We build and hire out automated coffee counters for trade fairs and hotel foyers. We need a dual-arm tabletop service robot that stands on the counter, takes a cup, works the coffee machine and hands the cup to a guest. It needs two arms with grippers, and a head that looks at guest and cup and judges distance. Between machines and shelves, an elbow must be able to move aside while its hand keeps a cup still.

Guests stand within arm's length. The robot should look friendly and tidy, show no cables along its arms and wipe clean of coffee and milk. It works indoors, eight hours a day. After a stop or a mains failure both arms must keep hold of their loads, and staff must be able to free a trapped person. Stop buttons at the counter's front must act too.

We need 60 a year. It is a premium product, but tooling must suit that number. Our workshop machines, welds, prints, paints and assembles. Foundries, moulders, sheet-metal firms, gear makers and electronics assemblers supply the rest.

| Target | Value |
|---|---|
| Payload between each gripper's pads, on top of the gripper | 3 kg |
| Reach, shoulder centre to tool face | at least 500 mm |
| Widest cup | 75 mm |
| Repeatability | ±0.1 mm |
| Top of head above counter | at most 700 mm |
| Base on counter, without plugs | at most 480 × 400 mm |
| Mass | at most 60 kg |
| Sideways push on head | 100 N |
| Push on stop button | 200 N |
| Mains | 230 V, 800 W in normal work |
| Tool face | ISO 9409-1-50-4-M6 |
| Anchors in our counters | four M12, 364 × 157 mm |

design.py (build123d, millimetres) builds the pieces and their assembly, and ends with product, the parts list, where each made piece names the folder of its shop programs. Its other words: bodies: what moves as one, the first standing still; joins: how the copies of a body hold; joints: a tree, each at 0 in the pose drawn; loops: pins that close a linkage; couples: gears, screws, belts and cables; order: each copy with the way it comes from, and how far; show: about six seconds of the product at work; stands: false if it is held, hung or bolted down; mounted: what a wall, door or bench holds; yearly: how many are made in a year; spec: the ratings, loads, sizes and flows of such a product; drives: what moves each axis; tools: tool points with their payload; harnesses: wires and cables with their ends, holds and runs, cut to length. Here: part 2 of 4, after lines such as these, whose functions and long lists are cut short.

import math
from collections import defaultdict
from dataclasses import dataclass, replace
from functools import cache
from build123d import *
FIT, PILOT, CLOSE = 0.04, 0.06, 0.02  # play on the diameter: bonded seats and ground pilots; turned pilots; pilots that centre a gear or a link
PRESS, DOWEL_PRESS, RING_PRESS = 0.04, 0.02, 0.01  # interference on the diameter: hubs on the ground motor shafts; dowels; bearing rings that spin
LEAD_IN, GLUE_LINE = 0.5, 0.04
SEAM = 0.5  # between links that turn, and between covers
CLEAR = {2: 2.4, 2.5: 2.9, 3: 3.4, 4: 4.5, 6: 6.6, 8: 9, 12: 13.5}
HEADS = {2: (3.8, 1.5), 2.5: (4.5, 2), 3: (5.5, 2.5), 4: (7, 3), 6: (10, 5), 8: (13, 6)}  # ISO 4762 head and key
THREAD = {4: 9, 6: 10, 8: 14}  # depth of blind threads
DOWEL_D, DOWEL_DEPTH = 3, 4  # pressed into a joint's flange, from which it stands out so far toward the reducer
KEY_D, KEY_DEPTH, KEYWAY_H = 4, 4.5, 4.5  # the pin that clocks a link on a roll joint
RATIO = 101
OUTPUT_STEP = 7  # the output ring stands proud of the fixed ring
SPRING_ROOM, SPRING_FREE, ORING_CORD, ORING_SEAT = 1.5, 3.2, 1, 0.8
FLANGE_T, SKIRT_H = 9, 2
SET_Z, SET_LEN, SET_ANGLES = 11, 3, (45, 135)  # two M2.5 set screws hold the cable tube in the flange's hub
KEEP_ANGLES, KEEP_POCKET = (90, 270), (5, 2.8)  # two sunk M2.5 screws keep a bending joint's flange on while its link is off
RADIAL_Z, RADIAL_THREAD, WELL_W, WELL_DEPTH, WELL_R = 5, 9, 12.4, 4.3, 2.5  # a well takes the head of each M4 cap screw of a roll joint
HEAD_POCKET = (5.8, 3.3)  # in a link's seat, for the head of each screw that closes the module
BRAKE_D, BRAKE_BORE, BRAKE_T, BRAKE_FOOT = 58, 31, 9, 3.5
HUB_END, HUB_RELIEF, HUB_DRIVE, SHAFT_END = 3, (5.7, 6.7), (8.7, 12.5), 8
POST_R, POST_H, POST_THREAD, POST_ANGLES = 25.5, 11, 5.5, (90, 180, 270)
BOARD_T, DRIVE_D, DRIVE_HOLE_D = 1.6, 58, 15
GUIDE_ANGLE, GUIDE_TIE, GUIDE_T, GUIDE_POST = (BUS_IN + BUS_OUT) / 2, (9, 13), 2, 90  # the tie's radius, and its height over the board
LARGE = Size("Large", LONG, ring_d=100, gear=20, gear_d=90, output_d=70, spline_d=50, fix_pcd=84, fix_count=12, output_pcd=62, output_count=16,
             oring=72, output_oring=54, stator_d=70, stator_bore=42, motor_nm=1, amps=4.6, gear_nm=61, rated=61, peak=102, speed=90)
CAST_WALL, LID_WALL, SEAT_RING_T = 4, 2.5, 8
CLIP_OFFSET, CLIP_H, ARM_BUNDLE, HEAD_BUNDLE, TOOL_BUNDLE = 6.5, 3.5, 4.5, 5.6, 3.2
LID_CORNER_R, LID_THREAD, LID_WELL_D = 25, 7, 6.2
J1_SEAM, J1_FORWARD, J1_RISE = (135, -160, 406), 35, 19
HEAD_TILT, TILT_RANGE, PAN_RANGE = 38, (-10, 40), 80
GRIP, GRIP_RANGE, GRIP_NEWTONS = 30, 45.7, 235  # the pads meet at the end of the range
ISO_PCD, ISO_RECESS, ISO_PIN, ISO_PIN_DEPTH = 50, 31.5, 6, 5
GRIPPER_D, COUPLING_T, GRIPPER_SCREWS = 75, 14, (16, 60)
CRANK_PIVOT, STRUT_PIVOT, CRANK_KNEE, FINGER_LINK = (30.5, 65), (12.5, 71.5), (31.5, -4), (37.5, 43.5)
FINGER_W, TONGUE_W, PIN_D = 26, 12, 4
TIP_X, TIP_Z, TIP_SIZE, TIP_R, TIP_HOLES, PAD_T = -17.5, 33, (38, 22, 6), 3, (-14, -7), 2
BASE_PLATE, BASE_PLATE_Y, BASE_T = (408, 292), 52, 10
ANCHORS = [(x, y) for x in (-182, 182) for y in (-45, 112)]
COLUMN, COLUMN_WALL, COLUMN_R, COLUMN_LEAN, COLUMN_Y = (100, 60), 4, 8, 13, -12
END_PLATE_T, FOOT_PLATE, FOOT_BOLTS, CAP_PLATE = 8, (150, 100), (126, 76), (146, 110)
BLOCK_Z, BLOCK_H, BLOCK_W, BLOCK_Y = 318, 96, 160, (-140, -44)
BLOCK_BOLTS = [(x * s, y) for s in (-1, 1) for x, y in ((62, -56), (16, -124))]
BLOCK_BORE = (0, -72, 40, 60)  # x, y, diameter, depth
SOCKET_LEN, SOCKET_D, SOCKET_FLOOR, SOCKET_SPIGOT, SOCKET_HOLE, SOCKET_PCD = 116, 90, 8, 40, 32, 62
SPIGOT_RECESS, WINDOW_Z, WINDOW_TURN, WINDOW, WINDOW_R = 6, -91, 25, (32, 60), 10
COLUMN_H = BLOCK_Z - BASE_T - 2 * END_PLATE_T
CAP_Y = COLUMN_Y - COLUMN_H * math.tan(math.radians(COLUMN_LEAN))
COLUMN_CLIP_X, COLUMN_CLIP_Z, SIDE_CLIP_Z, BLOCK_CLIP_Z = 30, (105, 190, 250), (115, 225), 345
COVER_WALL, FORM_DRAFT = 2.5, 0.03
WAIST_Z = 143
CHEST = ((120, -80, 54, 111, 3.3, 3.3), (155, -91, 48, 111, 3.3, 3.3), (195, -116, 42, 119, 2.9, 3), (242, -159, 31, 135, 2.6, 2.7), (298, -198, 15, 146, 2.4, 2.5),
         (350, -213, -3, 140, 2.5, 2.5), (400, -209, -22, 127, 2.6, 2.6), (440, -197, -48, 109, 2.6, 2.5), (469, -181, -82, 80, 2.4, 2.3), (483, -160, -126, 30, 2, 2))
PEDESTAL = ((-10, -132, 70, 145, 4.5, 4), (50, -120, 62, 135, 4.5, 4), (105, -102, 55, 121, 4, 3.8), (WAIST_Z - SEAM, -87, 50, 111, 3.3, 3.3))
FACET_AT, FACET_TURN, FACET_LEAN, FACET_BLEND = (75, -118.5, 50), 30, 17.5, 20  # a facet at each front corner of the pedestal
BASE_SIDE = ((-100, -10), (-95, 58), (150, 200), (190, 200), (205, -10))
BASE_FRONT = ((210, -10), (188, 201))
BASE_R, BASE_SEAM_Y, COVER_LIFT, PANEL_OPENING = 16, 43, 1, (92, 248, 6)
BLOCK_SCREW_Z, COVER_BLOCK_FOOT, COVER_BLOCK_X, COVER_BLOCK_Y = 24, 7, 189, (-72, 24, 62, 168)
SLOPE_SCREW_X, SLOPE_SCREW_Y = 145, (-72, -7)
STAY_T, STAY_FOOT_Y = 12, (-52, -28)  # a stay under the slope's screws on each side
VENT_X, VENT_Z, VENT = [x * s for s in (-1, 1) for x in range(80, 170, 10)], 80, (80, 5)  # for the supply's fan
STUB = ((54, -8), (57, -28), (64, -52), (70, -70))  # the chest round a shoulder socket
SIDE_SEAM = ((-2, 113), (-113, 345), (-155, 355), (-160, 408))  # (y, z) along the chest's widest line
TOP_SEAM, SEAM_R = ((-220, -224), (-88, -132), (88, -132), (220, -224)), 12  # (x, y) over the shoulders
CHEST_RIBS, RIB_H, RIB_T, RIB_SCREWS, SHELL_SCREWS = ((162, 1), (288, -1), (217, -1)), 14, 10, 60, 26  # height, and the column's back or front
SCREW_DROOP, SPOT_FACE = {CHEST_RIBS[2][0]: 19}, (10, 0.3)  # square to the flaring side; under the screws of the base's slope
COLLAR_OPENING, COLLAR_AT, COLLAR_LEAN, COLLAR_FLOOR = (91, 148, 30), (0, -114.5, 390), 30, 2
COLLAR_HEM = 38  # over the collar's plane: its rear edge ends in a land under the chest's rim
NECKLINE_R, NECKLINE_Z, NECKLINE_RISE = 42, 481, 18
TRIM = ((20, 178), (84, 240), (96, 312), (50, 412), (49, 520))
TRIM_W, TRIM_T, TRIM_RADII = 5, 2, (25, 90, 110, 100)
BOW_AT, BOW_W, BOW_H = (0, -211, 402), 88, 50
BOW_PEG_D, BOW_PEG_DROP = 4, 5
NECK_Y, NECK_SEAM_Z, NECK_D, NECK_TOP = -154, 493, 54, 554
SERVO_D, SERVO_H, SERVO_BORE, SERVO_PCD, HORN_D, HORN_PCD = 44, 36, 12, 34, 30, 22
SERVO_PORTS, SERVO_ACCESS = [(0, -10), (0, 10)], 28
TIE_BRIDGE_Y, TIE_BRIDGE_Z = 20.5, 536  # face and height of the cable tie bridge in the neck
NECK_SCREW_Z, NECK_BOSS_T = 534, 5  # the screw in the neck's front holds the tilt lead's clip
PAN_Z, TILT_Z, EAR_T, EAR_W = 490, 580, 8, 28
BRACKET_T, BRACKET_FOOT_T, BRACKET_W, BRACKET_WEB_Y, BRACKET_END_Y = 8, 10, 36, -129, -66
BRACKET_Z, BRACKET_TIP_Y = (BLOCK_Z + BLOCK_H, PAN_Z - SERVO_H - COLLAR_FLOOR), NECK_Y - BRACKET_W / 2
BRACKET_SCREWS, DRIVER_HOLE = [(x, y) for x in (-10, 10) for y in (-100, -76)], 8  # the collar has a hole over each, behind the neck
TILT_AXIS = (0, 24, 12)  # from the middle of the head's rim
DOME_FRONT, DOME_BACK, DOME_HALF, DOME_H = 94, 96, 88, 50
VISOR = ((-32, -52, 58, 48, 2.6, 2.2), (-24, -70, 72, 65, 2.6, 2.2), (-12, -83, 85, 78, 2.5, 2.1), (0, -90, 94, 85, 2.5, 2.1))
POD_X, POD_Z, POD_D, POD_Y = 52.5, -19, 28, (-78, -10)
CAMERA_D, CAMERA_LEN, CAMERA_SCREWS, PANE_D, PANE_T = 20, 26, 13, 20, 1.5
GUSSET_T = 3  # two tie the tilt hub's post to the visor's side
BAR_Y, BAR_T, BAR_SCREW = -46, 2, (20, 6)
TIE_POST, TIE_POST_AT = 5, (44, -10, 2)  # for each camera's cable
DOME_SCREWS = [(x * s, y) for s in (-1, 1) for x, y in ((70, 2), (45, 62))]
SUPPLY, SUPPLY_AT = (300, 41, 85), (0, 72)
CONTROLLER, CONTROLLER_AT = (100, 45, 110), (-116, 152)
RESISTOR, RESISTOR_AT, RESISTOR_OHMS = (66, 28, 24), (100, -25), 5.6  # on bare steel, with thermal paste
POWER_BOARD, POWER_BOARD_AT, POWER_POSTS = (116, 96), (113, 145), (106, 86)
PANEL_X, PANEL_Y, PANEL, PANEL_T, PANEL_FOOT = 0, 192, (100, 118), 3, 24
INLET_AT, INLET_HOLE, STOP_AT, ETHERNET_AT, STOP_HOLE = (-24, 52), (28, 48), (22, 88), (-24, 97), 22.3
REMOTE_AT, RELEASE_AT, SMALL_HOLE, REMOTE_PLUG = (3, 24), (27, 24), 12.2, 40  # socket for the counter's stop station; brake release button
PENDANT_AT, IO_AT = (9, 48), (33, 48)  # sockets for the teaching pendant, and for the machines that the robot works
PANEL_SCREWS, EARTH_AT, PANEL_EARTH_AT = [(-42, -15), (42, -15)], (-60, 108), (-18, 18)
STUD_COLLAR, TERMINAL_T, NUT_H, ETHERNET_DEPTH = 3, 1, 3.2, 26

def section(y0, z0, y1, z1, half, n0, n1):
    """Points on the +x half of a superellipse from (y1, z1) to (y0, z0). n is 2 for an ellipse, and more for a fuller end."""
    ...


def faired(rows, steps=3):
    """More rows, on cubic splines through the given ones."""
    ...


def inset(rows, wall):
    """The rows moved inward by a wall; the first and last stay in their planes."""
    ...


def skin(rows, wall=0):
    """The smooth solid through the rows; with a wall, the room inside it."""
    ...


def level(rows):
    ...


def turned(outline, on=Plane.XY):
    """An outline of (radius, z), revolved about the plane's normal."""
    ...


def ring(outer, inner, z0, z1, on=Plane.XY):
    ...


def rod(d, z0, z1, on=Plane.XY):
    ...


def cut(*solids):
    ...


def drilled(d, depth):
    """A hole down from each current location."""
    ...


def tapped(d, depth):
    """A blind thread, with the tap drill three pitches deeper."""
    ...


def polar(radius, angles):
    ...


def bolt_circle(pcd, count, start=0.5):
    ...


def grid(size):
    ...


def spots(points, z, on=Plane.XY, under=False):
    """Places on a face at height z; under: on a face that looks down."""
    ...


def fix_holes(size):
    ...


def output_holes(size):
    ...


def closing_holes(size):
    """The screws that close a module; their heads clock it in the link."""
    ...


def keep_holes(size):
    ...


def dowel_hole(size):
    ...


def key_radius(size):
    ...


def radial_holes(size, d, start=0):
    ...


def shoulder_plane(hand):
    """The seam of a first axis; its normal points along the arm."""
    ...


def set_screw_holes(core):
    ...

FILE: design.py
def make_coupling():
    with BuildPart() as coupling:
        add(turned([(0, -3), ((ISO_RECESS - FIT) / 2, -3, LEAD_IN), ((ISO_RECESS - FIT) / 2, 0), (GRIPPER_D / 2, 0, 1), (GRIPPER_D / 2, COUPLING_T, 0.6), (0, COUPLING_T)]))
        with Locations(spots(bolt_circle(ISO_PCD, 4), COUPLING_T)):
            CounterBoreHole(CLEAR[6] / 2, 5.5, COUPLING_T - 5)
        with Locations(spots([(ISO_PCD / 2, 0)], 0, under=True)):
            drilled(ISO_PIN - DOWEL_PRESS, ISO_PIN_DEPTH)
        with Locations(spots(grid(GRIPPER_SCREWS), COUPLING_T)):
            drilled(4, 10)
    return coupling.part


def make_palm():
    with BuildPart() as palm:
        for z, width, depth, corner in ((30, 73, 73, 36), (42, 75, 58, 20), (56, 75, 40, 7), (72, 75, 38, 5), (79, 56, 36, 5)):
            with BuildSketch(Plane.XY.offset(z)):
                RectangleRounded(width, depth, corner)
        loft(ruled=True)
        add(turned([(0, COUPLING_T), (GRIPPER_D / 2, COUPLING_T, 0.6), (GRIPPER_D / 2, 30, 0.6), (0, 30)]))
        with Locations((0, 0, 74)):
            Box(90, FINGER_W + 0.1, 36, mode=Mode.SUBTRACT)
            Box(64, 6.4, 68, mode=Mode.SUBTRACT)
        for hand in (-1, 1):
            with Locations((hand * CRANK_PIVOT[0], 0, CRANK_PIVOT[1])):
                add(rod(PIN_D - 0.05, -15, 15, Plane.XZ))
            with Locations((hand * STRUT_PIVOT[0], 0, STRUT_PIVOT[1])):
                add([rod(PIN_D - 0.05, -15, -TONGUE_W / 2, Plane.XZ), rod(PIN_D - 0.05, TONGUE_W / 2, 15, Plane.XZ)])
        with Locations(spots(grid(GRIPPER_SCREWS), COUPLING_T + 8)):
            cut(rod(CLEAR[4], -8, 0), rod(7.6, 0, 40))
    return palm.part


def bar(a, b, width, thickness):
    """A round-ended bar between two points of the XZ plane."""
    with BuildPart() as part:
        with BuildSketch(Plane.XZ):
            SlotCenterPoint(((a[0] + b[0]) / 2, (a[1] + b[1]) / 2), b, width)
        extrude(amount=thickness / 2, both=True)
    return part.part


def make_crank():
    """The driven knuckle, with the sector that the worm turns."""
    with BuildPart() as crank:
        with BuildSketch(Plane.XZ):
            Circle(CRANK_PIVOT[0] - 0.2)
            Polygon((0, 0), *polar(50, (133, 183)), align=None, mode=Mode.INTERSECT)
        extrude(amount=3, both=True)
        add(bar((0, 0), CRANK_KNEE, 12, FINGER_W))
        cut(rod(PIN_D, -15, 15, Plane.XZ))
    return crank.part


def make_finger_bar():
    with BuildPart() as finger:
        add(bar(CRANK_KNEE, FINGER_LINK, 11, FINGER_W))
        cut(bar((0, 0), CRANK_KNEE, 12, FINGER_W))
        with Locations((FINGER_LINK[0], 0, FINGER_LINK[1])):
            cut(rod(26, -TONGUE_W / 2 - 0.05, TONGUE_W / 2 + 0.05, Plane.XZ), rod(PIN_D, -15, 15, Plane.XZ))
    return finger.part


def make_strut():
    with BuildPart() as strut:
        add(bar((0, 0), FINGER_LINK, 9, FINGER_W))
        for (x, z), fork in (((0, 0), 56), (FINGER_LINK, 26)):
            with Locations((x, 0, z)):
                cut(rod(fork, -TONGUE_W / 2 - 0.05, TONGUE_W / 2 + 0.05, Plane.XZ), rod(PIN_D, -15, 15, Plane.XZ))
    return strut.part


def make_phalanx():
    inner = (STRUT_PIVOT[0] - CRANK_PIVOT[0], STRUT_PIVOT[1] - CRANK_PIVOT[1])
    with BuildPart() as phalanx:
        with BuildSketch(Plane.XZ):
            Polygon((TIP_X, 7), (3, 2), (TIP_X + 7, 15), (TIP_X + 7, 30), (TIP_X, 30), align=None)
        extrude(amount=TONGUE_W / 2, both=True)
        add(bar((0, 0), inner, 9, TONGUE_W))
        with Locations((0, 0, 0), (inner[0], 0, inner[1])):
            add(rod(PIN_D - 0.05, -FINGER_W / 2, FINGER_W / 2, Plane.XZ))
        with Locations([(TIP_X, 0, TIP_Z + z) for z in TIP_HOLES]):
            cut(rod(CLEAR[3], 0, 7, Plane.YZ))
    return phalanx.part


def make_fingertip():
    with BuildPart() as tip:
        with BuildSketch():
            RectangleRounded(*TIP_SIZE[:2], TIP_R)
            with Locations([(x, 0) for x in TIP_HOLES]):
                Circle(1.5, mode=Mode.SUBTRACT)
        extrude(amount=TIP_SIZE[2])
    return tip.part


def make_finger_pad():
    with BuildPart() as pad:
        with BuildSketch():
            RectangleRounded(*TIP_SIZE[:2], TIP_R)
        extrude(amount=PAD_T)
    return pad.part


# ---- Frame
def feet(box, at=(0, 0)):
    """The two mounting holes of a boxed unit."""
    return [(at[0] + way * (box[0] / 2 + 6), at[1] + way * (box[1] / 2 - 6)) for way in (-1, 1)]


def base_threads():
    """The tapped holes through the base plate, by size."""
    blocks = [(hand * x, y) for x, row in ((COVER_BLOCK_X, COVER_BLOCK_Y), (SLOPE_SCREW_X, STAY_FOOT_Y)) for y in row for hand in (-1, 1)]
    panel = [(PANEL_X + x, PANEL_Y + y) for x, y in PANEL_SCREWS]
    return {8: [(x, COLUMN_Y + y) for x, y in grid(FOOT_BOLTS)],
            4: feet(SUPPLY, SUPPLY_AT) + feet(CONTROLLER, CONTROLLER_AT) + [(RESISTOR_AT[0] - y, RESISTOR_AT[1] + x) for x, y in feet(RESISTOR)] + blocks + panel + [EARTH_AT],
            2.5: [(POWER_BOARD_AT[0] + x, POWER_BOARD_AT[1] + y) for x, y in grid(POWER_POSTS)]}


def make_base_plate():
    with BuildPart() as plate:
        with BuildSketch():
            with Locations((0, BASE_PLATE_Y)):
                RectangleRounded(*BASE_PLATE, BASE_R)
            with Locations(ANCHORS):  # M12 anchors into the counter
                Circle(CLEAR[12] / 2, mode=Mode.SUBTRACT)
        extrude(amount=BASE_T)
        for d, points in base_threads().items():
            with Locations(spots(points, BASE_T)):
                drilled(d, BASE_T)
    return plate.part


def column_plane():
    return Plane((0, COLUMN_Y, BASE_T + END_PLATE_T)).rotated((COLUMN_LEAN, 0, 0))


def column_clips():
    """Three on the back for each arm's cable, and two on the side for the head's."""
    faces = [Pos(hand * COLUMN_CLIP_X, COLUMN[1] / 2, z) for hand in (-1, 1) for z in COLUMN_CLIP_Z] + [Pos(-COLUMN[0] / 2, 0, z) * Rot(0, 0, 90) for z in SIDE_CLIP_Z]
    return [face * Pos(-CLIP_OFFSET, 0, 0) * Rot(-90, 0, 0) for face in faces]


def block_clip():
    return Pos(-CLIP_OFFSET, BLOCK_Y[0], BLOCK_CLIP_Z) * Rot(90, 0, 0)


def make_column():
    length = COLUMN_H / math.cos(math.radians(COLUMN_LEAN))
    with BuildPart() as column:
        with BuildSketch(Plane.XY.offset(-20)):
            RectangleRounded(*COLUMN, COLUMN_R)
            offset(amount=-COLUMN_WALL, mode=Mode.SUBTRACT)
        extrude(amount=length + 40)
        split(bisect_by=Plane.XY.rotated((-COLUMN_LEAN, 0, 0)))
        split(bisect_by=Plane((0, 0, length)).rotated((-COLUMN_LEAN, 0, 0)), keep=Keep.BOTTOM)
        with Locations(column_clips()):
            drilled(3, COLUMN_WALL)
        with Locations([at for rib in CHEST_RIBS for at in rib_screws(*rib)]):
            drilled(4, COLUMN_WALL)
    return column.part


def end_plate(size, bolts):
    with BuildPart() as plate:
        with BuildSketch():
            RectangleRounded(*size, 10)
            Circle(20, mode=Mode.SUBTRACT)
            with Locations(bolts):
                Circle(CLEAR[8] / 2, mode=Mode.SUBTRACT)
        extrude(amount=END_PLATE_T)
    return plate.part


def make_column_foot():
    return end_plate(FOOT_PLATE, grid(FOOT_BOLTS))


def make_column_cap():
    return end_plate(CAP_PLATE, [(x, y - CAP_Y) for x, y in BLOCK_BOLTS])


def make_shoulder_block():
    with BuildPart() as block:
        with BuildSketch(Plane.XY.offset(BLOCK_Z)), Locations((0, sum(BLOCK_Y) / 2)):
            Rectangle(BLOCK_W, BLOCK_Y[1] - BLOCK_Y[0])
        extrude(amount=BLOCK_H)
        for hand in (-1, 1):
            face = shoulder_plane(hand).offset(-SOCKET_LEN)
            split(bisect_by=face, keep=Keep.BOTTOM)
            cut(turned([(0, -SPIGOT_RECESS), (SOCKET_SPIGOT / 2, -SPIGOT_RECESS), (SOCKET_SPIGOT / 2, -LEAD_IN), (SOCKET_SPIGOT / 2 + LEAD_IN, 0), (0, 0)], face))
            with Locations(spots(bolt_circle(SOCKET_PCD, 8), 0, face)):
                tapped(6, THREAD[6])
        with Locations(spots(BLOCK_BOLTS, BLOCK_Z, under=True)):
            tapped(8, THREAD[8])
        with Locations(spots([BLOCK_BORE[:2]], BLOCK_Z, under=True)):
            drilled(*BLOCK_BORE[2:])
        with Locations(spots(BRACKET_SCREWS, BLOCK_Z + BLOCK_H)):
            tapped(4, THREAD[4])
        with Locations(block_clip()):
            tapped(3, LID_THREAD)
    return block.part


def socket_outline():
    seat, bore, floor = LARGE.core.seat_z, (LARGE.body_d + 1) / 2, SOCKET_FLOOR - SOCKET_LEN
    spigot, rim = (SOCKET_SPIGOT - PILOT) / 2, LARGE.ring_d / 2
    return [(SOCKET_HOLE / 2, -SOCKET_LEN - 4), (spigot, -SOCKET_LEN - 4, LEAD_IN), (spigot, -SOCKET_LEN), (SOCKET_D / 2, -SOCKET_LEN, 1),
            (SOCKET_D / 2, seat - 17), (rim, seat - 12), (rim, 0, LEAD_IN), (LARGE.gear_d / 2, 0, LEAD_IN), (LARGE.gear_d / 2, seat),
            (bore, seat), (bore, floor), (SOCKET_HOLE / 2, floor)]


def window_plane():
    return Plane(Rot(0, 0, WINDOW_TURN) * Plane((SOCKET_D / 2, 0, WINDOW_Z), (0, 0, 1), (1, 0, 0)).location)


def make_shoulder_socket():
    """Holds a first axis; the window lets two fingers reach its plugs."""
    with BuildPart() as socket:
        add(turned(socket_outline()))
        with Locations(spots(fix_holes(LARGE), LARGE.core.seat_z)):
            tapped(3, SEAT_RING_T)
        with Locations(spots(closing_holes(LARGE), LARGE.core.seat_z)):
            drilled(*HEAD_POCKET)
        with Locations(spots(bolt_circle(SOCKET_PCD, 8), SOCKET_FLOOR - SOCKET_LEN)):
            drilled(CLEAR[6], SOCKET_FLOOR)
        with BuildSketch(window_plane()):
            RectangleRounded(*WINDOW, WINDOW_R)
        extrude(amount=-SOCKET_D / 2, mode=Mode.SUBTRACT)
    return socket.part


def make_neck_bracket():
    (low, high), front = BRACKET_Z, BRACKET_WEB_Y - BRACKET_T
    with BuildPart() as bracket:
        with BuildSketch(Plane.YZ):
            Polygon((front, low), (BRACKET_END_Y, low), (BRACKET_END_Y, low + BRACKET_FOOT_T), (BRACKET_WEB_Y, low + BRACKET_FOOT_T),
                    (BRACKET_WEB_Y, high), (BRACKET_TIP_Y, high), (BRACKET_TIP_Y, high - BRACKET_T), (front, high - BRACKET_T), align=None)
        extrude(amount=BRACKET_W / 2, both=True)
        with Locations(spots(BRACKET_SCREWS, low + BRACKET_FOOT_T)):
            drilled(CLEAR[4], BRACKET_FOOT_T)
        with Locations((0, NECK_Y, high)):
            drilled(SERVO_ACCESS, BRACKET_T)
            with Locations(bolt_circle(SERVO_PCD, 4)):
                drilled(CLEAR[3], BRACKET_T)
    return bracket.part


# ---- Covers
def shoulder_stub(hand, wall=0, past=0):
    """past: how far it runs on beyond the opening."""
    on, flare = shoulder_plane(hand), [(r - wall, z) for r, z in STUB]
    nose = [(0, flare[0][1] + past), (flare[0][0] - past / 8, flare[0][1] + past)] if past else [(0, flare[0][1])]
    with BuildPart() as stub:
        with BuildSketch(Plane(on.origin, on.x_dir, -on.y_dir)):
            with BuildLine():
                Spline(*flare)
                Polyline(flare[-1], (0, flare[-1][1]), *nose, flare[0])
            make_face()
        revolve(axis=Axis(on.origin, on.z_dir))
    return stub.part


@cache
def chest_half(back, wall=0):
    """The back or front of the chest. Toward the seam and past it, each section runs on straight, with draft"""
    sections = []
    for row in inset(faired(level(CHEST)), wall):
        half = section(*row)[::1 if back else -1][:13]
        half += [half[-1] + Vector(0, half[-1].Y - half[-2].Y) * k for k in range(1, 10)]
        for before, p in zip(half, half[1:]):
            p.X = max(p.X, before.X + FORM_DRAFT * abs(p.Y - before.Y))
        sections.append(half)
    side = Face.make_surface_from_array_of_points(sections, tol=0.03, min_deg=3, max_deg=3)
    low, foot, high = side.edges().filter_by(lambda e: e.center().X > 1).sort_by(Axis.Z)
    floor = Face.make_surface_from_curves(foot, foot.mirror(Plane.YZ))
    caps = [Face(Wire([e, e.mirror(Plane.YZ), floor.edges().sort_by(Axis.Z)[k]])) for e, k in ((low, 0), (high, -1))]
    return Solid(Shell([side, side.mirror(Plane.YZ), floor, *caps])).fix()


def chest_body(back, wall=0, past=0):
    with BuildPart() as body:
        add(chest_half(back, wall))
        add([shoulder_stub(hand, wall, past) for hand in (-1, 1)])
    return body.part


def front_zone():
    """All that lies before the chest's seam. Its two stretches meet inside the shoulder openings."""
    meeting, stretches = Plane((0, -160, J1_SEAM[2] - 10)).rotated((-6, 0, 0)), []
    for plane, seam, ends, keep in ((Plane.YZ.offset(-220), SIDE_SEAM, [(-260, z) for _, z in SIDE_SEAM[::3]], Keep.BOTTOM),
                                    (Plane.XY.offset(WAIST_Z), TOP_SEAM, [(x, -260) for x, _ in TOP_SEAM[::3]], Keep.TOP)):
        with BuildPart() as stretch:
            with BuildSketch(plane):
                with BuildLine():
                    FilletPolyline(*seam, radius=SEAM_R)
                    Polyline(seam[0], *ends, seam[-1])
                make_face()
            extrude(amount=440, dir=plane.z_dir)
            split(bisect_by=meeting, keep=keep)
        stretches.append(stretch.part)
    return stretches[0] + stretches[1]


def collar_plane():
    return Plane(COLLAR_AT).rotated((COLLAR_LEAN, 0, 0))


def collar_zone(gap=0):
    with BuildPart() as zone:
        with BuildSketch(collar_plane()):
            RectangleRounded(COLLAR_OPENING[0] - 2 * gap, COLLAR_OPENING[1] - 2 * gap, COLLAR_OPENING[2] - gap)
        extrude(amount=150)
    return zone.part


def seam_y(z):
    (y0, z0), (y1, z1) = SIDE_SEAM[:2]
    return y0 + (z - z0) * (y1 - y0) / (z1 - z0)


@cache
def shell_screws(z, back):
    """The seats of the two screws that hold a chest shell on a rib."""
    y = seam_y(z) + SHELL_SCREWS * (back - 0.5)
    x = max(p.X for p, _ in skin(level(CHEST)).find_intersection_points(Axis((0, y, z), (1, 0, 0))))
    return [Pos(hand * round(x - 0.6, 1), y, z) * Rot(0, (90 + SCREW_DROOP.get(z, 0)) * hand, 0) for hand in (-1, 1)]


def make_chest(back):
    with BuildPart() as shell:
        add(chest_body(back))
        split(bisect_by=Plane.XY.offset(WAIST_Z))
        add(front_zone(), mode=Mode.SUBTRACT if back else Mode.INTERSECT)
        cut(collar_zone())
        cut(chest_body(back, COVER_WALL, past=2))
        with Locations([at for z, _ in CHEST_RIBS for at in shell_screws(z, back)]):
            cut(rod(CLEAR[4], -5, 0), rod(10, 0, 3))
        if not back:
            with Locations(BOW_AT):
                cut(Pos(0, 0, -BOW_PEG_DROP) * rod(BOW_PEG_D + 0.2, -12, 0, Plane.XZ))
    return shell.part


def rib_screws(z, face):
    """On the column, in its own frame."""
    lean = math.radians(COLUMN_LEAN)
    along = round((z - BASE_T - END_PLATE_T - face * (COLUMN[1] + RIB_T) / 2 * math.sin(lean)) / math.cos(lean))
    return [Pos(hand * RIB_SCREWS / 2, face * COLUMN[1] / 2, along) * Rot(-90 * face, 0, 0) for hand in (-1, 1)]


def make_chest_rib(z, face):
    seats = [column_plane().location * at for at in rib_screws(z, face)]
    half, reach = shell_screws(z, True)[1].position.X, SHELL_SCREWS / 2 + 11
    front, back = min(seam_y(z) - reach, seats[0].position.Y - RIB_T), seam_y(z) + reach
    with BuildPart() as rib:
        with BuildSketch(Plane(Pos(RIB_SCREWS / 2, 0, 0) * seats[0])):
            Rectangle(2 * half - 16, RIB_H)
        extrude(amount=RIB_T)
        with Locations((0, (front + back) / 2, z)), GridLocations(2 * half - 14, 0, 2, 1):
            Box(26, back - front, RIB_H + 4)
        add(skin(level(CHEST), COVER_WALL), mode=Mode.INTERSECT)
        with Locations(seats):
            cut(rod(CLEAR[4], 0, RIB_T))
        with Locations(shell_screws(z, False) + shell_screws(z, True)):
            drilled(5, 13)
    return rib.part


def collar_body(wall=0):
    """The neckline's hollow, and the cone that the neck stands on."""
    with BuildPart() as body:
        add(skin(level(CHEST), wall))
        cut(rod(2 * (NECKLINE_R + wall), -120, 150, Plane((0, NECK_Y, NECKLINE_Z)).rotated((NECKLINE_RISE - 90, 0, 0))))
        with Locations((0, NECK_Y)):
            add(turned([(0, 415), (40.5 - wall, 415), (NECK_D / 2 + 1 - wall, NECK_SEAM_Z), (0, NECK_SEAM_Z)]))
    return body.part


def make_neck_collar():
    """Its floor is clamped between the neck bracket and the pan servo."""
    floor = Plane((0, NECK_Y, PAN_Z - SERVO_H))
    with BuildPart() as collar:
        add(collar_body())
        cut(collar_body(COVER_WALL))
        add(collar_zone(SEAM), mode=Mode.INTERSECT)
        split(bisect_by=collar_plane().offset(COLLAR_HEM))
        add(ring(66, SERVO_ACCESS, -COLLAR_FLOOR, 0, floor))
        with Locations(spots(bolt_circle(SERVO_PCD, 4), 0, floor)):
            drilled(CLEAR[3], COLLAR_FLOOR)
        with Locations(BRACKET_SCREWS):
            cut(rod(DRIVER_HOLE, BRACKET_Z[0], NECK_SEAM_Z))
    return collar.part


def make_trim():
    """The raised piping round the shirt front."""
    with BuildSketch() as bib:
        Polygon(*TRIM, *[(-x, z) for x, z in TRIM[::-1]], align=None)
        for (_, z), radius in zip(TRIM, TRIM_RADII):
            fillet([v for v in bib.vertices() if abs(v.Y - z) < 0.01], radius)
    with BuildPart() as trim:
        with BuildSketch(Plane.XZ):
            add(bib.sketch)
            offset(amount=TRIM_W / 2)
            offset(amount=-TRIM_W, mode=Mode.SUBTRACT)
        extrude(amount=250)
        add(Pos(0, -TRIM_W, 0) * front_zone(), mode=Mode.INTERSECT)
        add(chest_half(False, -TRIM_T), mode=Mode.INTERSECT)
        cut(chest_half(False, -GLUE_LINE))
    return trim.part


def bow_place():
    return Pos(*BOW_AT) * Rot(90, 0, 0)


def make_bow_tie():
    """Its back follows the chest, and a peg locates it."""
    with BuildPart() as bow:
        for share, height, depth in ((0.05, 0.26, 6), (0.3, 0.5, 10), (0.62, 0.85, 12), (0.9, 1, 9), (1, 0.9, 4)):
            with BuildSketch(Plane.YZ.offset(share * BOW_W / 2)):
                Ellipse(height * BOW_H / 2, depth)
        loft()
        with BuildSketch(Plane.YZ.offset(6)), Locations((0, 8)):
            Circle(2.5)
        with BuildSketch(Plane.YZ.offset(36)), Locations((0, 17)):
            Circle(5.5)
        loft(mode=Mode.SUBTRACT)
        mirror(about=Plane.YZ)
        with BuildPart() as knot:
            Box(13, 17, 22)
            fillet(knot.edges(), 4)
        cut(bow_place().inverse() * skin(level(CHEST), -GLUE_LINE))
        add(Pos(0, -BOW_PEG_DROP) * rod(BOW_PEG_D, -8, 1))
    return bow.part


def pedestal(wall):
    with BuildPart() as body:
        add(skin(level(PEDESTAL), wall))
        for hand in (-1, 1):
            facet = Plane(Pos(hand * FACET_AT[0], *FACET_AT[1:]) * Rot(0, 0, hand * FACET_TURN) * Rot(90 - FACET_LEAN, 0, 0)).offset(-wall)
            split(bisect_by=facet, keep=Keep.BOTTOM)
            fillet(body.faces().filter_by(facet)[0].edges().filter_by(GeomType.LINE, reverse=True), FACET_BLEND - wall)
    return body.part

def base_body(back, wall=0):
    """The wedge, and for the front piece the pedestal; both run on below the counter, as the forming tools do."""
    with BuildPart() as body:
        for plane, outline, mode in ((Plane.YZ, BASE_SIDE[::-1], Mode.ADD), (Plane.XZ, [*BASE_FRONT, *[(-x, z) for x, z in BASE_FRONT[::-1]]], Mode.INTERSECT)):
            with BuildSketch(plane):
                Polygon(*outline, align=None)
                if wall:
                    offset(amount=-wall, kind=Kind.INTERSECTION)
            extrude(amount=250, both=True, mode=mode)
        fillet([e for e in body.edges() if e.center().Z > 0], BASE_R - wall)
        if not back:
            add(pedestal(wall))
    return body.part


def flank(hand):
    """The outside of the base's side wall, at the height of its screws; x runs along the product's y."""
    (x0, z0), (x1, z1) = BASE_FRONT
    return Plane((hand * (x0 + (x1 - x0) * (BLOCK_SCREW_Z - z0) / (z1 - z0)), 0, BLOCK_SCREW_Z), (0, hand, 0), (hand * (z1 - z0), 0, x0 - x1))


def back_wall():
    """Upright, behind the foot of the base."""
    return Plane((0, BASE_SIDE[-1][0], 0), (-1, 0, 0), (0, 1, 0))


def cover_screws(hand, back):
    return spots([(hand * y, 0) for y in COVER_BLOCK_Y if (y > BASE_SEAM_Y) == back], 0, flank(hand))


def slope_screws(x):
    """On the outside of the base's sloping face, beside the pedestal."""
    (y0, z0), (y1, z1) = BASE_SIDE[1:3]
    rise = (z1 - z0) / (y1 - y0)
    return [Pos(x, y, z0 + (y - y0) * rise) * Rot(math.degrees(math.atan(rise)), 0, 0) for y in SLOPE_SCREW_Y]


def make_base_cover(back):
    with BuildPart() as cover:
        add(base_body(back))
        cut(base_body(back, COVER_WALL))
        split(bisect_by=Plane.XY.offset(COVER_LIFT))
        split(bisect_by=Plane((0, BASE_SEAM_Y + SEAM * back, 0), z_dir=(0, 1 if back else -1, 0)))
        with Locations(cover_screws(-1, back) + cover_screws(1, back)):
            drilled(CLEAR[4], 5)
        if back:
            with BuildSketch(back_wall()):
                RectangleRounded(*PANEL_OPENING)
                with Locations([(x, VENT_Z) for x in VENT_X]):
                    SlotOverall(*VENT, rotation=90)
            extrude(amount=-16, mode=Mode.SUBTRACT)
        else:
            with Locations(slope_screws(-SLOPE_SCREW_X) + slope_screws(SLOPE_SCREW_X)):
                drilled(CLEAR[4], 5)
                drilled(*SPOT_FACE)
    return cover.part


def make_cover_stay():
    """A foot on the base plate, and a post under each of the slope's screws."""
    seats = slope_screws(0)
    with BuildPart() as stay:
        with BuildSketch(Plane.XY.offset(BASE_T)), Locations([(0, y) for y in SLOPE_SCREW_Y]):
            RectangleRounded(STAY_T, 22, 2)
        extrude(amount=seats[1].position.Z)
        split(bisect_by=Plane(seats[0]).offset(-COVER_WALL), keep=Keep.BOTTOM)
        with Locations((0, sum(SLOPE_SCREW_Y) / 2, BASE_T)):
            Box(STAY_T, SLOPE_SCREW_Y[1] - SLOPE_SCREW_Y[0], COVER_BLOCK_FOOT, align=(Align.CENTER, Align.CENTER, Align.MIN))
        with Locations(spots([(0, y) for y in STAY_FOOT_Y], BASE_T + COVER_BLOCK_FOOT)):
            drilled(CLEAR[4], COVER_BLOCK_FOOT)
        with Locations(seats):
            drilled(5, COVER_WALL + 10)
    return stay.part


def make_cover_block():
    """Stands on the base plate, against the inside of the left wall."""
    with BuildPart() as block:
        with Locations((COVER_BLOCK_X + 8, 0, BASE_T)):
            Box(28, 14, 22, align=(Align.CENTER, Align.CENTER, Align.MIN))
        split(bisect_by=flank(1).offset(-COVER_WALL), keep=Keep.BOTTOM)
        with Locations((COVER_BLOCK_X, 0, BASE_T + COVER_BLOCK_FOOT)):
            drilled(CLEAR[4], COVER_BLOCK_FOOT)
            with Locations((-1, 0, 10)):
                Box(11, 14, 20, mode=Mode.SUBTRACT)
        cut(rod(5, -20, 0, flank(1)))
    return block.part


# ---- Neck and head
def tilt_plane():
    """The back of the tilt servo, from the pan servo's horn."""
    return Plane((-SERVO_H / 2, 0, TILT_Z - PAN_Z), (0, 1, 0), (1, 0, 0))


def neck_screw():
    """Its seat, from the pan servo's horn; x runs across the neck."""
    return Pos(0, 0.5 - NECK_D / 2, NECK_SCREW_Z - PAN_Z) * Rot(90, 0, 0)


def make_neck():
    r, seam, top, ear = NECK_D / 2, NECK_SEAM_Z - PAN_Z + 1, NECK_TOP - PAN_Z, tilt_plane()
    with BuildPart() as neck:
        add(turned([(SERVO_BORE / 2, 0), (HORN_D / 2 + 0.15, 0), (HORN_D / 2 + 0.15, -2, LEAD_IN), (r - 4, -2), (r - 4, seam), (r, seam, LEAD_IN), (r, top, 1),
                    (r - 3, top), (r - 3, seam + 4), (r - 7, 5), (SERVO_BORE / 2, 5, 1)]))
        with BuildSketch(ear):
            Rectangle(EAR_W, ear.origin.Z - seam - 1, align=(Align.CENTER, Align.MAX))
        extrude(amount=-EAR_T)
        cut(ring(NECK_D + 20, NECK_D, 0, ear.origin.Z))
        add(rod(SERVO_D, -EAR_T, 0, ear))
        with Locations(ear):
            drilled(SERVO_ACCESS, EAR_T)
        with Locations(spots(bolt_circle(SERVO_PCD, 4), 0, ear)):
            drilled(CLEAR[3], EAR_T)
        with BuildSketch(Plane.YZ), Locations((TIE_BRIDGE_Y, TIE_BRIDGE_Z - PAN_Z)):
            Rectangle(5, 9, align=(Align.MIN, Align.CENTER))
            with Locations((2.6, 0)):
                Rectangle(2, 4, mode=Mode.SUBTRACT)
        extrude(amount=2, both=True)
        with Locations(spots(bolt_circle(HORN_PCD, 4), 5)):
            drilled(CLEAR[3], 5)
        with Locations(neck_screw()):
            add(rod(8, -NECK_BOSS_T, -1))
            cut(rod(6.5, 0, 1), rod(CLEAR[3], -NECK_BOSS_T, 0))
    return neck.part


def dome_rows(wall=0):
    turns = [(math.cos(math.radians(a)), math.sin(math.radians(a))) for a in (0, 18, 36, 54, 71, 88)]
    return level(((DOME_H - wall) * s, 12 * s * s - (DOME_FRONT - wall) * c, 12 * s * s + (DOME_BACK - wall - 6 * s) * c, (DOME_HALF - wall) * c, 2 + c / 2, 2 + c / 10) for c, s in turns)


def make_dome():
    with BuildPart() as dome:
        add(skin(dome_rows()))
        cut(skin(dome_rows(COVER_WALL)) - [at * rod(8, -1, DOME_H) for at in spots(DOME_SCREWS, 0)])
        with Locations(spots(DOME_SCREWS, 0, under=True)):
            drilled(4, 7)
    return dome.part


def make_visor():
    """The dark underside of the head: two camera pods, a slot for the neck, and the hub that the tilt servo turns."""
    pods = [Plane((hand * POD_X, 0, POD_Z), z_dir=(0, 1, 0)) for hand in (-1, 1)]
    hub, floor, r = Plane(TILT_AXIS, (0, 1, 0), (1, 0, 0)), VISOR[0][0], POD_D / 2
    slot = [TILT_AXIS[1] - (TILT_AXIS[2] - floor) * math.tan(math.radians(a)) + way * (NECK_D / 2 + 2) / math.cos(math.radians(a)) for a, way in zip(TILT_RANGE, (1, -1))]
    with BuildPart() as room:
        add(skin(level(VISOR), LID_WALL))
        split(bisect_by=Plane.XY.offset(floor + LID_WALL))
        add([rod(CAMERA_D + 3, POD_Y[0] + 4, POD_Y[1] - 4, pod) for pod in pods])
        cut(*[at * rod(9, floor, 1) for at in spots(DOME_SCREWS, 0)])
        with Locations((NECK_D / 2 + 3, TILT_AXIS[1])), GridLocations(0, HORN_D - GUSSET_T, 1, 2):
            Box(DOME_HALF, GUSSET_T, -floor, align=(Align.MIN, Align.CENTER, Align.MAX), mode=Mode.SUBTRACT)
    with BuildPart() as visor:
        add(skin(level(VISOR)))
        add([turned([(0, POD_Y[0]), (r, POD_Y[0], 2.5), (r, POD_Y[1], 3), (0, POD_Y[1])], pod) for pod in pods])
        cut(room.part)
        for pod in pods:
            cut(rod(PANE_D + 0.4, POD_Y[0], POD_Y[0] + PANE_T, pod), rod(PANE_D - 4, POD_Y[0], POD_Y[0] + 5, pod))
        with BuildSketch(hub.offset(NECK_D / 2 + 3)):
            Circle(HORN_D / 2)
            Rectangle(HORN_D, TILT_AXIS[2] - floor - 2, align=(Align.CENTER, Align.MAX))
        extrude(amount=8)
        add(ring(HORN_D, SERVO_BORE, SERVO_H / 2, NECK_D / 2 + 3, hub))
        with BuildSketch(Plane.XZ.offset(-BAR_Y)), Locations((0, BAR_SCREW[1] + 5)), GridLocations(2 * BAR_SCREW[0], 0, 2, 1):
            Rectangle(9, BAR_SCREW[1] + 3 - floor, align=(Align.CENTER, Align.MAX))
        extrude(amount=8)
        with Locations((0, TIE_POST_AT[1], TIE_POST_AT[2] + 5)), GridLocations(2 * TIE_POST_AT[0], 0, 2, 1):
            Box(TIE_POST, TIE_POST, TIE_POST_AT[2] + 4 - floor, align=(Align.CENTER, Align.CENTER, Align.MAX))
            Box(TIE_POST, TIE_POST + 3, 2)
        with BuildSketch(Plane.XY.offset(floor - 2)), Locations((0, sum(slot) / 2)):
            RectangleRounded(NECK_D + 4, slot[0] - slot[1], NECK_D / 2)
        extrude(amount=8, mode=Mode.SUBTRACT)
        with Locations(spots(bolt_circle(HORN_PCD, 4), NECK_D / 2 + 11, hub)):
            drilled(CLEAR[3], 22)
        with Locations(bar_screws()):
            drilled(4, 7)
        with Locations(spots(DOME_SCREWS, 0)):
            cut(rod(CLEAR[3], -3, 0), rod(6.2, floor, -3))
    return visor.part


def bar_screws():
    return [Pos(hand * BAR_SCREW[0], BAR_Y, BAR_SCREW[1]) * Rot(-90, 0, 0) for hand in (-1, 1)]


def make_camera_bar():
    with BuildPart() as plate:
        with BuildSketch() as outline:
            half = [(POD_X - 20, -4), (POD_X - 9.5, POD_Z - 5.5), (POD_X + 9.5, POD_Z - 5.5), (POD_X + 9.5, POD_Z + 8), (POD_X - 16, BAR_SCREW[1] + 5)]
            Polygon(*half, *[(-x, z) for x, z in half[::-1]], align=None)
            fillet(outline.vertices(), 2.5)
            with Locations((0, BAR_SCREW[1])), GridLocations(2 * BAR_SCREW[0], 0, 2, 1):
                Circle(CLEAR[3] / 2, mode=Mode.SUBTRACT)
            with Locations((0, POD_Z)), GridLocations(2 * POD_X, 0, 2, 1):
                Circle(3.4, mode=Mode.SUBTRACT)
                with GridLocations(CAMERA_SCREWS, 0, 2, 1):
                    Circle(CLEAR[2] / 2, mode=Mode.SUBTRACT)
        extrude(amount=BAR_T)
    return plate.part


def make_camera():
    with BuildPart() as camera:
        add(turned([(0, 0), (CAMERA_D / 2, 0), (CAMERA_D / 2, 15, 1), (7, 15), (7, CAMERA_LEN, 0.5), (5, CAMERA_LEN), (0, CAMERA_LEN - 1)]))
        with GridLocations(CAMERA_SCREWS, 0, 2, 1):
            cut(rod(2, 0, 6))
        Box(3.2, 5.4, 7, mode=Mode.SUBTRACT)  # JST SH, 4 pins
    return camera.part


def make_camera_pane():
    return ring(PANE_D, 0, 0, PANE_T)


def make_servo_case():
    with BuildPart() as case:
        add(turned([(SERVO_BORE / 2, 0, 1), (SERVO_D / 2, 0, 0.5), (SERVO_D / 2, SERVO_H - 3, 1), (HORN_D / 2 + 0.03, SERVO_H - 3), (HORN_D / 2 + 0.03, SERVO_H - 8),
                    (HORN_D / 2 + 2.03, SERVO_H - 8), (HORN_D / 2 + 2.03, SERVO_H - 12), (SERVO_BORE / 2, SERVO_H - 12)]))
        with Locations(bolt_circle(SERVO_PCD, 4)):
            cut(rod(3, 0, 7))
        with Locations(SERVO_PORTS):  # Molex Nano-Fit, 2 x 2 pins
            Box(6.2, 6.7, 12, mode=Mode.SUBTRACT)
    return case.part


def make_servo_horn():
    with BuildPart() as horn:
        add(turned([(SERVO_BORE / 2, SERVO_H - 11.95), (HORN_D / 2 + 2, SERVO_H - 11.95), (HORN_D / 2 + 2, SERVO_H - 8.05), (HORN_D / 2, SERVO_H - 8.05),
                    (HORN_D / 2, SERVO_H, 0.3), (SERVO_BORE / 2, SERVO_H)]))
        with Locations(spots(bolt_circle(HORN_PCD, 4), SERVO_H)):
            drilled(3, 7)
    return horn.part


# ---- Electrics
def make_rear_panel():
    mid = PANEL_T / 2
    with BuildPart() as panel:
        with BuildSketch(Plane.YZ):
            with BuildLine():
                FilletPolyline((-PANEL_FOOT, mid), (-mid, mid), (-mid, PANEL[1]), radius=1.5 * PANEL_T)
            trace(line_width=PANEL_T)
        extrude(amount=PANEL[0] / 2, both=True)
        with BuildSketch(Plane.XZ):
            with Locations(INLET_AT):  # IEC 60320 C14 inlet module
                Rectangle(*INLET_HOLE)
            with Locations(STOP_AT, ETHERNET_AT):  # IEC 60947-5-1, 22 mm
                Circle(STOP_HOLE / 2)
            with Locations(REMOTE_AT, RELEASE_AT, PENDANT_AT, IO_AT):
                Circle(SMALL_HOLE / 2)
            with Locations(PANEL_EARTH_AT):
                Circle(CLEAR[4] / 2)
        extrude(amount=PANEL_T, mode=Mode.SUBTRACT)
        with Locations(spots(PANEL_SCREWS, PANEL_T)):
            drilled(CLEAR[4], PANEL_T)
    return panel.part


def make_power_board():
    with BuildPart() as board:
        with BuildSketch():
            Rectangle(*POWER_BOARD)
            with Locations(grid(POWER_POSTS)):
                Circle(1.35, mode=Mode.SUBTRACT)
        extrude(amount=BOARD_T)
    return board.part


def make_boxed_unit(box, ports=(), socket=None, fins=0, top_ports=()):
    """A bought case with a foot at each end, and a socket at each port."""
    with BuildPart() as unit:
        Box(*box, align=(Align.CENTER, Align.CENTER, Align.MIN))
        with BuildSketch(), Locations(feet(box)):
            Rectangle(12, 12)
            Circle(CLEAR[4] / 2, mode=Mode.SUBTRACT)
        extrude(amount=2)
        if ports:
            with Locations(ports):
                Box(*socket, mode=Mode.SUBTRACT)
        if top_ports:
            with Locations(top_ports):
                Box(10, 15, 2, mode=Mode.SUBTRACT)  # only their mouths
        if fins:
            with Locations((0, 0, box[2] / 2)), GridLocations(box[0] / (fins + 3), box[1], fins, 2):
                Box(3, box[1] / 4, box[2], mode=Mode.SUBTRACT)
    return unit.part


def make_inlet():
    w, h = INLET_HOLE
    with BuildPart() as inlet:
        Box(w - 0.2, h - 0.2, 22, align=(Align.CENTER, Align.CENTER, Align.MAX))
        Box(w + 3, h + 3, 2.5, align=(Align.CENTER, Align.CENTER, Align.MIN))
        with BuildSketch(Plane.XZ):
            Polygon((-w / 2 + 0.2, -8), (w / 2 - 0.2, -8), (w / 2 + 0.5, -PANEL_T), (-w / 2 - 0.5, -PANEL_T), align=None)
        extrude(amount=5, both=True)
        with Locations((0, -11, 2.5)):
            Box(24, 17, 30, mode=Mode.SUBTRACT)
        with Locations((0, 14, 2.5)):
            Box(18, 11, 4, rotation=(0, 8, 0))
    return inlet.part


def make_stop_button():
    return turned([(0, -34), (10, -34), (10, -12), (11, -12), (11, 0), (14.5, 0), (14.5, 7), (9, 7), (9, 12), (18, 12), (18, 22, 4), (0, 22)])


def make_release_button():
    """Its face lies below its rim, so that only a finger presses it."""
    return turned([(0, -20), (5, -20), (5, -10), (6, -10), (6, 0), (8, 0), (8, 4, 0.5), (6, 4), (6, 2.5), (0, 2.5)])


def make_m12_socket():
    """IEC 61076-2-101, M12, A-coded."""
    return turned([(0, -12), (6, -12), (6, 0), (8, 0), (8, 10, 0.5), (6, 10), (6, 1), (0, 1)])


def make_ethernet_socket():
    """IEC 60603-7, RJ45, at both ends."""
    with BuildPart() as socket:
        add(turned([(0, -ETHERNET_DEPTH), (10.5, -ETHERNET_DEPTH, 0.5), (10.5, -12), (11, -12), (11, 0), (14, 0), (14, 5, 1), (0, 5)]))
        with Locations((0, 0, -ETHERNET_DEPTH)):
            Box(11.9, 8.4, 2, mode=Mode.SUBTRACT)  # only the inner one's mouth
        with Locations((0, 0, 5)):
            Box(11.9, 8.4, 26, mode=Mode.SUBTRACT)
            with Locations((0, -5, 0)):
                Box(6.2, 3, 26, mode=Mode.SUBTRACT)
    return socket.part


def make_remote_plug():
    return turned([(0, 1), (6, 1, 0.5), (6, 10), (7.5, 10, 0.5), (7.5, 21, 0.5), (6.5, 21), (6.5, REMOTE_PLUG - 8), (4, REMOTE_PLUG), (0, REMOTE_PLUG)])


def make_clip(bore, offset=CLIP_OFFSET):
    """A P-clip: its screw is at the origin, and the loop runs along y."""
    loop = Plane((offset, 0, CLIP_H), z_dir=(0, 1, 0))
    with BuildPart() as clip:
        with Locations((-3, 0, 1)):
            Box(offset + 3.5, 6, 2, align=(Align.MIN, Align.CENTER, Align.CENTER))
        add(rod(2 * CLIP_H - 0.2, -3, 3, loop))
        cut(rod(bore, -3, 3, loop), rod(3.2, 0, 2))
    return clip.part


def make_earth_stud():
    return turned([(0, -8), (2, -8, 0.4), (2, 0), (4.5, 0), (4.5, STUD_COLLAR), (2, STUD_COLLAR), (2, 11, 0.4), (0, 11)])


# ---- Standard parts
def make_screw(standard, d, length):
    head, key = HEADS[d]
    crown = {"ISO4762": [(d / 2, 0), (head / 2, 0), (head / 2, d, d / 10), (0, d)],
             "ISO7380": [(d / 2, 0), (0.95 * d, 0), (0.95 * d, 0.1 * d), (0.75 * d, 0.38 * d), (0.42 * d, 0.55 * d), (0, 0.55 * d)]}[standard]
    with BuildPart() as screw:
        add(turned([(0, -length), (d / 2, -length, 0.12 * d), *crown]))
        with BuildSketch(Plane.XY.offset(crown[-1][1])):
            RegularPolygon((key if standard == "ISO4762" else key - 0.5) / 2, 6, major_radius=False)
        extrude(amount=-0.44 * d, mode=Mode.SUBTRACT)
    return screw.part


def make_set_screw():
    """ISO 4026."""
    with BuildPart() as screw:
        add(turned([(0, -SET_LEN), (1.25, -SET_LEN, 0.3), (1.25, 0), (0, 0)]))
        with BuildSketch():
            RegularPolygon(0.65, 6, major_radius=False)
        extrude(amount=-1.2, mode=Mode.SUBTRACT)
    return screw.part


def make_nut(d, flats, height):
    """ISO 4032."""
    with BuildPart() as nut:
        with BuildSketch():
            RegularPolygon(flats / 2, 6, major_radius=False, rotation=30)
            Circle(d / 2, mode=Mode.SUBTRACT)
        extrude(amount=height)
    return nut.part


def make_oring(bore):
    return Solid.make_torus((bore + ORING_CORD) / 2, ORING_CORD / 2)


def make_dowel(d, length):
    return turned([(0, 0), (d / 2, 0, 0.3), (d / 2, length, 0.3), (0, length)])


# ---- Where each copy stands, what it moves with, and the step that puts it there
places, bodies, bought = defaultdict(list), defaultdict(list, frame=[]), {}
joins, joints, couples, loops, drives, tools, harnesses = [], [], [], [], [], [], []
UP, DOWN, FLIP = (0, 0, 1), (0, 0, -1), Rot(180, 0, 0)


def point(at, *p):
    return [round(c, 4) for c in (at * Pos(*p)).position]


def way(at, *v):
    return [round(c, 7) for c in (at * Pos(*v)).position - at.position]


def place(piece, at, body="frame"):
    places[piece].append(at)
    bodies[body].append(f"{piece}-{len(places[piece])}")
    return bodies[body][-1]


def put(copies, at=Location(), side=UP, travel=40):
    return {"put": [copies] if isinstance(copies, str) else copies, "from": way(at, *side), "travel": travel}


def screws(standard, d, length, locations, body="frame", well=2):
    """Places screws, and gives a step for each direction that they come from. Those that clamp metal on metal get medium thread locker."""
    piece, steps = f"{dict(ISO4762='Cap', ISO7380='Button')[standard]} screw M{d}x{length}", {}
    bought[piece] = {"bought": f"{standard} M{d}x{length}", "finish": "blackened steel"}
    for at in locations:
        steps.setdefault(tuple(round(c, 3) for c in way(at, *UP)), put([], at, travel=length + well))["put"].append(place(piece, at, body))
    return list(steps.values())


def last_put(steps):
    return steps[-1]["put"][-1]


def hinge(name, on, moves, at, limits=None, axis=UP):
    joints.append({"name": name, "type": "hinge", "on": on, "moves": moves, "at": point(at, 0, 0, 0), "axis": way(at, *axis), **({"range": limits} if limits else {})})


def module(name, size, at, turn, fixed, output, bends):
    c, rotor_body, on, out = size.core, f"{name} rotor", Plane(at), Plane(at * Rot(0, 0, turn))
    own = lambda piece, body: place(f"{size.name} {piece}", at, body)
    shared = lambda piece, body, z=0: place(f"{c.name} {piece}", at * Pos(0, 0, z), body)
    housing, plate, stator, flexspline = (own(p, fixed) for p in ("motor housing", "bearing plate", "stator", "flexspline"))
    rotor, generator = own("rotor", rotor_body), own("wave generator", rotor_body)
    spline, flange = (place(f"{size.name} {p}", out.location, output) for p in ("circular spline", "bend flange" if bends else "output flange"))
    shaft, tube = place(f"{c.shaft} motor shaft", at, rotor_body), place(f"{c.shaft} cable tube", at, output)
    hub, nose_seal = shared("brake hub", rotor_body, c.track_z), place(f"{c.name} output seal", at * Pos(0, 0, c.seal_top) * FLIP, output)
    steady = [shared("tube bearing inner ring", output, c.track_z + HUB_END), shared("tube bearing outer ring", rotor_body, c.track_z + HUB_END)]
    front, rear = ([shared("bearing inner ring", rotor_body, z), shared("bearing outer ring", fixed, z)] for z in (c.plate_z, c.floor_z - c.bearing_w))
    spring, seal = shared("wave spring", fixed, c.floor_z - c.bearing_w - SPRING_ROOM), shared("lip seal", fixed, c.plate_z + c.bearing_w + 0.5)
    brake, disc = shared("brake", fixed, c.back_z), shared("brake disc", rotor_body, c.back_z)
    carrier, motor_ring, output_ring = (place(piece, at * Pos(0, 0, c.track_z), body)
                                        for piece, body in (("Ring carrier", rotor_body), ("Motor encoder ring", rotor_body), ("Output encoder ring", output)))
    oring = place(f"{size.name} O-ring", at * Pos(0, 0, ORING_SEAT / 2 - c.gear_len), fixed)
    output_oring = place(f"{size.name} output O-ring", at * Pos(0, 0, ORING_SEAT / 2), output)
    dowel = place("Dowel 3x18" if bends else "Dowel 3x12", spots(dowel_hole(size), -DOWEL_DEPTH, out)[0], output)
    posts = [place("Board post", p, fixed) for p in spots(polar(POST_R, POST_ANGLES), c.back_z - BRAKE_FOOT, on, under=True)]
    board = place("Drive board", at * Pos(0, 0, c.board_z) * FLIP, fixed)
    guide_at = at * Pos(0, 0, c.board_z - BOARD_T) * FLIP
    guide = place("Wire guide", guide_at, fixed)
    keys = [] if bends else [place("Dowel 4x8", out.location * Pos(key_radius(size), 0, FLANGE_T - KEY_DEPTH), output)]
    joins.extend([[stator, housing, "glue"], [rotor, shaft, "glue"], [generator, shaft, "press"], [hub, shaft, "press"], [front[0], shaft, "press"], [rear[0], shaft, "press"],
                  [seal, plate, "press"], [motor_ring, carrier, "glue"], [output_ring, tube, "glue"], [dowel, flange, "press"],
                  [steady[1], hub, "press"], [nose_seal, flange, "press"], *[[key, flange, "press"] for key in keys]])
    hinge(rotor_body, fixed, rotor_body, at * Pos(0, 0, c.stator_top))
    couples.append({"follows": rotor_body, "drive": name, "ratio": -RATIO if bends else RATIO, "between": [generator, spline], "unit": True})
    drives.append({"joint": name, "by": [stator, rotor], "rated": size.rated, "peak": size.peak, "speed": size.speed, "brake": True})
    # Wave generator and brake hub are each pressed on while the shaft's other end is bare and stands on an anvil, so that the balls carry nothing.
    # The pins are pressed into the loose flange on the bench, so that the crossed rollers carry nothing either.
    # For service, the tube draws out to the rear and the ring carrier unscrews; brake, flange and reducer then come off, and no bond is broken
    steps = [{"put": [housing]}, put(stator, at), put(spring, at),
             {"group": f"{name} shaft", "steps": [{"put": [shaft]}, put(rotor, at, DOWN, 50), put(front, at), put(rear, at, DOWN)]},
             put(f"@{name} shaft", at, travel=60),
             {"group": f"{name} plate", "steps": [{"put": [plate]}, put(seal, at, DOWN)]}, put(f"@{name} plate", at),
             put(oring, at), put([flexspline, spline, generator], at), *screws("ISO4762", 3, 12, spots(closing_holes(size), c.seat_z, on, under=True), fixed),
             put(hub, at, DOWN), put(steady, at, DOWN), put([brake, disc], at, DOWN), put(posts, at, DOWN),
             {"group": f"{name} carrier", "steps": [{"put": [carrier]}, put(motor_ring, at, DOWN)]}, put(f"@{name} carrier", at, DOWN), put(output_oring, at),
             {"group": f"{name} output", "steps": [{"put": [flange]}, put(dowel, at, DOWN), *[put(key, at) for key in keys], put(nose_seal, at, DOWN)]}, put(f"@{name} output", at),
             *(screws("ISO4762", 2.5, 12, spots(keep_holes(size), FLANGE_T - KEEP_POCKET[1], out), output, well=4) if bends else
               screws("ISO4762", 3, 16, spots(output_holes(size), FLANGE_T, out), output)),
             {"group": f"{name} tube", "steps": [{"put": [tube]}, put(output_ring, at, DOWN)]}, put(f"@{name} tube", at, DOWN, 100),
             *[put(place("Set screw M2.5x3", out.location * p, output), out.location * p, travel=SET_LEN + 1) for p in set_screw_holes(c)],
             put(board, at, DOWN), put(guide, at, DOWN),
             *screws("ISO4762", 2.5, 8, spots(polar(POST_R, [GUIDE_POST]), c.board_z - BOARD_T - GUIDE_T, on, under=True), fixed),
             *screws("ISO4762", 2.5, 6, spots(polar(POST_R, [a for a in POST_ANGLES if a != GUIDE_POST]), c.board_z - BOARD_T, on, under=True), fixed)]
    fitting = [{"group": name, "steps": steps}, put(f"@{name}", at, travel=100),
               *screws("ISO4762", 3, c.gear_len + 5, spots(fix_holes(size), -OUTPUT_STEP, on), fixed)]
    return dict(name=name, size=size, at=at, board=board, stator=stator, brake=brake, guide=(guide, guide_at), steps=fitting, done=last_put(steps), fitted=last_put(fitting))


def radial_screws(size, d, at, body):
    """They draw a link's skirt tight on the roll joint's flange, so that friction carries the load."""
    return screws("ISO4762", 4, 12 if size is LARGE else 10, [at * p for p in radial_holes(size, d - 2 * WELL_DEPTH, -90)], body, well=6)


def band(piece, at, seat, body):
    copy = place(piece, at, body)
    joins.append([copy, seat, "press"])  # a closed ring, stretched over the link into its step
    return {"put": [copy], "in_place": "opened"}


def gripper(side, at, body):
    """A bought two-finger gripper, fed by spring contacts in its coupling. Each finger is a parallelogram, so its pad stays parallel."""
    on, name = Plane(at), f"{side} grip"
    coupling, pin = place("Gripper coupling", at, body), place("Dowel 6x10", at * Pos(ISO_PCD / 2, 0, -ISO_PIN_DEPTH), body)
    unit, cranks, tips = [place("Gripper palm", at, body)], [], []
    for finger, half in ((name, at), (f"{name} mate", at * Rot(0, 0, 180))):
        crank, strut = (half * Pos(x, 0, z) * Rot(0, -GRIP, 0) for x, z in (CRANK_PIVOT, STRUT_PIVOT))
        reach = Pos(FINGER_LINK[0], 0, FINGER_LINK[1])
        phalanx = crank * reach * Rot(0, GRIP, 0)
        face = phalanx * Pos(TIP_X, 0, TIP_Z) * Rot(0, -90, 0)
        cranks.append(place("Gripper crank", crank, finger))
        unit += [cranks[-1], place("Gripper finger", crank, finger), place("Gripper strut", strut, f"{finger} strut"), place("Gripper phalanx", phalanx, f"{finger} tip")]
        tip, pad = place("Fingertip", face, f"{finger} tip"), place("Finger pad", face * Pos(0, 0, TIP_SIZE[2]), f"{finger} tip")
        joins.append([pad, tip, "glue"])  # silicone adhesive on primer
        tips += [put(tip, at), *screws("ISO4762", 3, 12, spots([(x, 0) for x in TIP_HOLES], -7, Plane(face), under=True), f"{finger} tip"), put(pad, face, travel=8)]
        hinge(finger, body, finger, crank, [-GRIP, round(GRIP_RANGE - GRIP, 1)] if finger == name else None, (0, -1, 0))
        hinge(f"{finger} strut", body, f"{finger} strut", strut, axis=(0, -1, 0))
        hinge(f"{finger} tip", finger, f"{finger} tip", phalanx, axis=(0, -1, 0))
        loops.append({"between": [f"{finger} strut", f"{finger} tip"], "at": point(strut * reach, 0, 0, 0), "axis": way(half, 0, 1, 0)})
    couples.append({"follows": f"{name} mate", "drive": name, "ratio": 1, "between": cranks[::-1], "unit": True})  # one worm turns both sectors
    rated, peak = (round(2 * GRIP_NEWTONS * lever / 1000) for lever in (FINGER_LINK[1], math.hypot(*FINGER_LINK)))  # both fingers; open and shut
    drives.append({"joint": name, "by": [unit[0], cranks[0]], "rated": rated, "peak": peak, "speed": 60, "brake": True})
    joins.append([pin, coupling, "press"])
    return coupling, [{"group": f"{side} coupling", "steps": [{"put": [coupling]}, put(pin, at, DOWN)]}, put(f"@{side} coupling", at),
                      *screws("ISO4762", 6, 12, spots(bolt_circle(ISO_PCD, 4), 5, on), body),
                      put(unit, at), *screws("ISO4762", 4, 16, spots(grid(GRIPPER_SCREWS), COUPLING_T + 8, on), body), *tips]
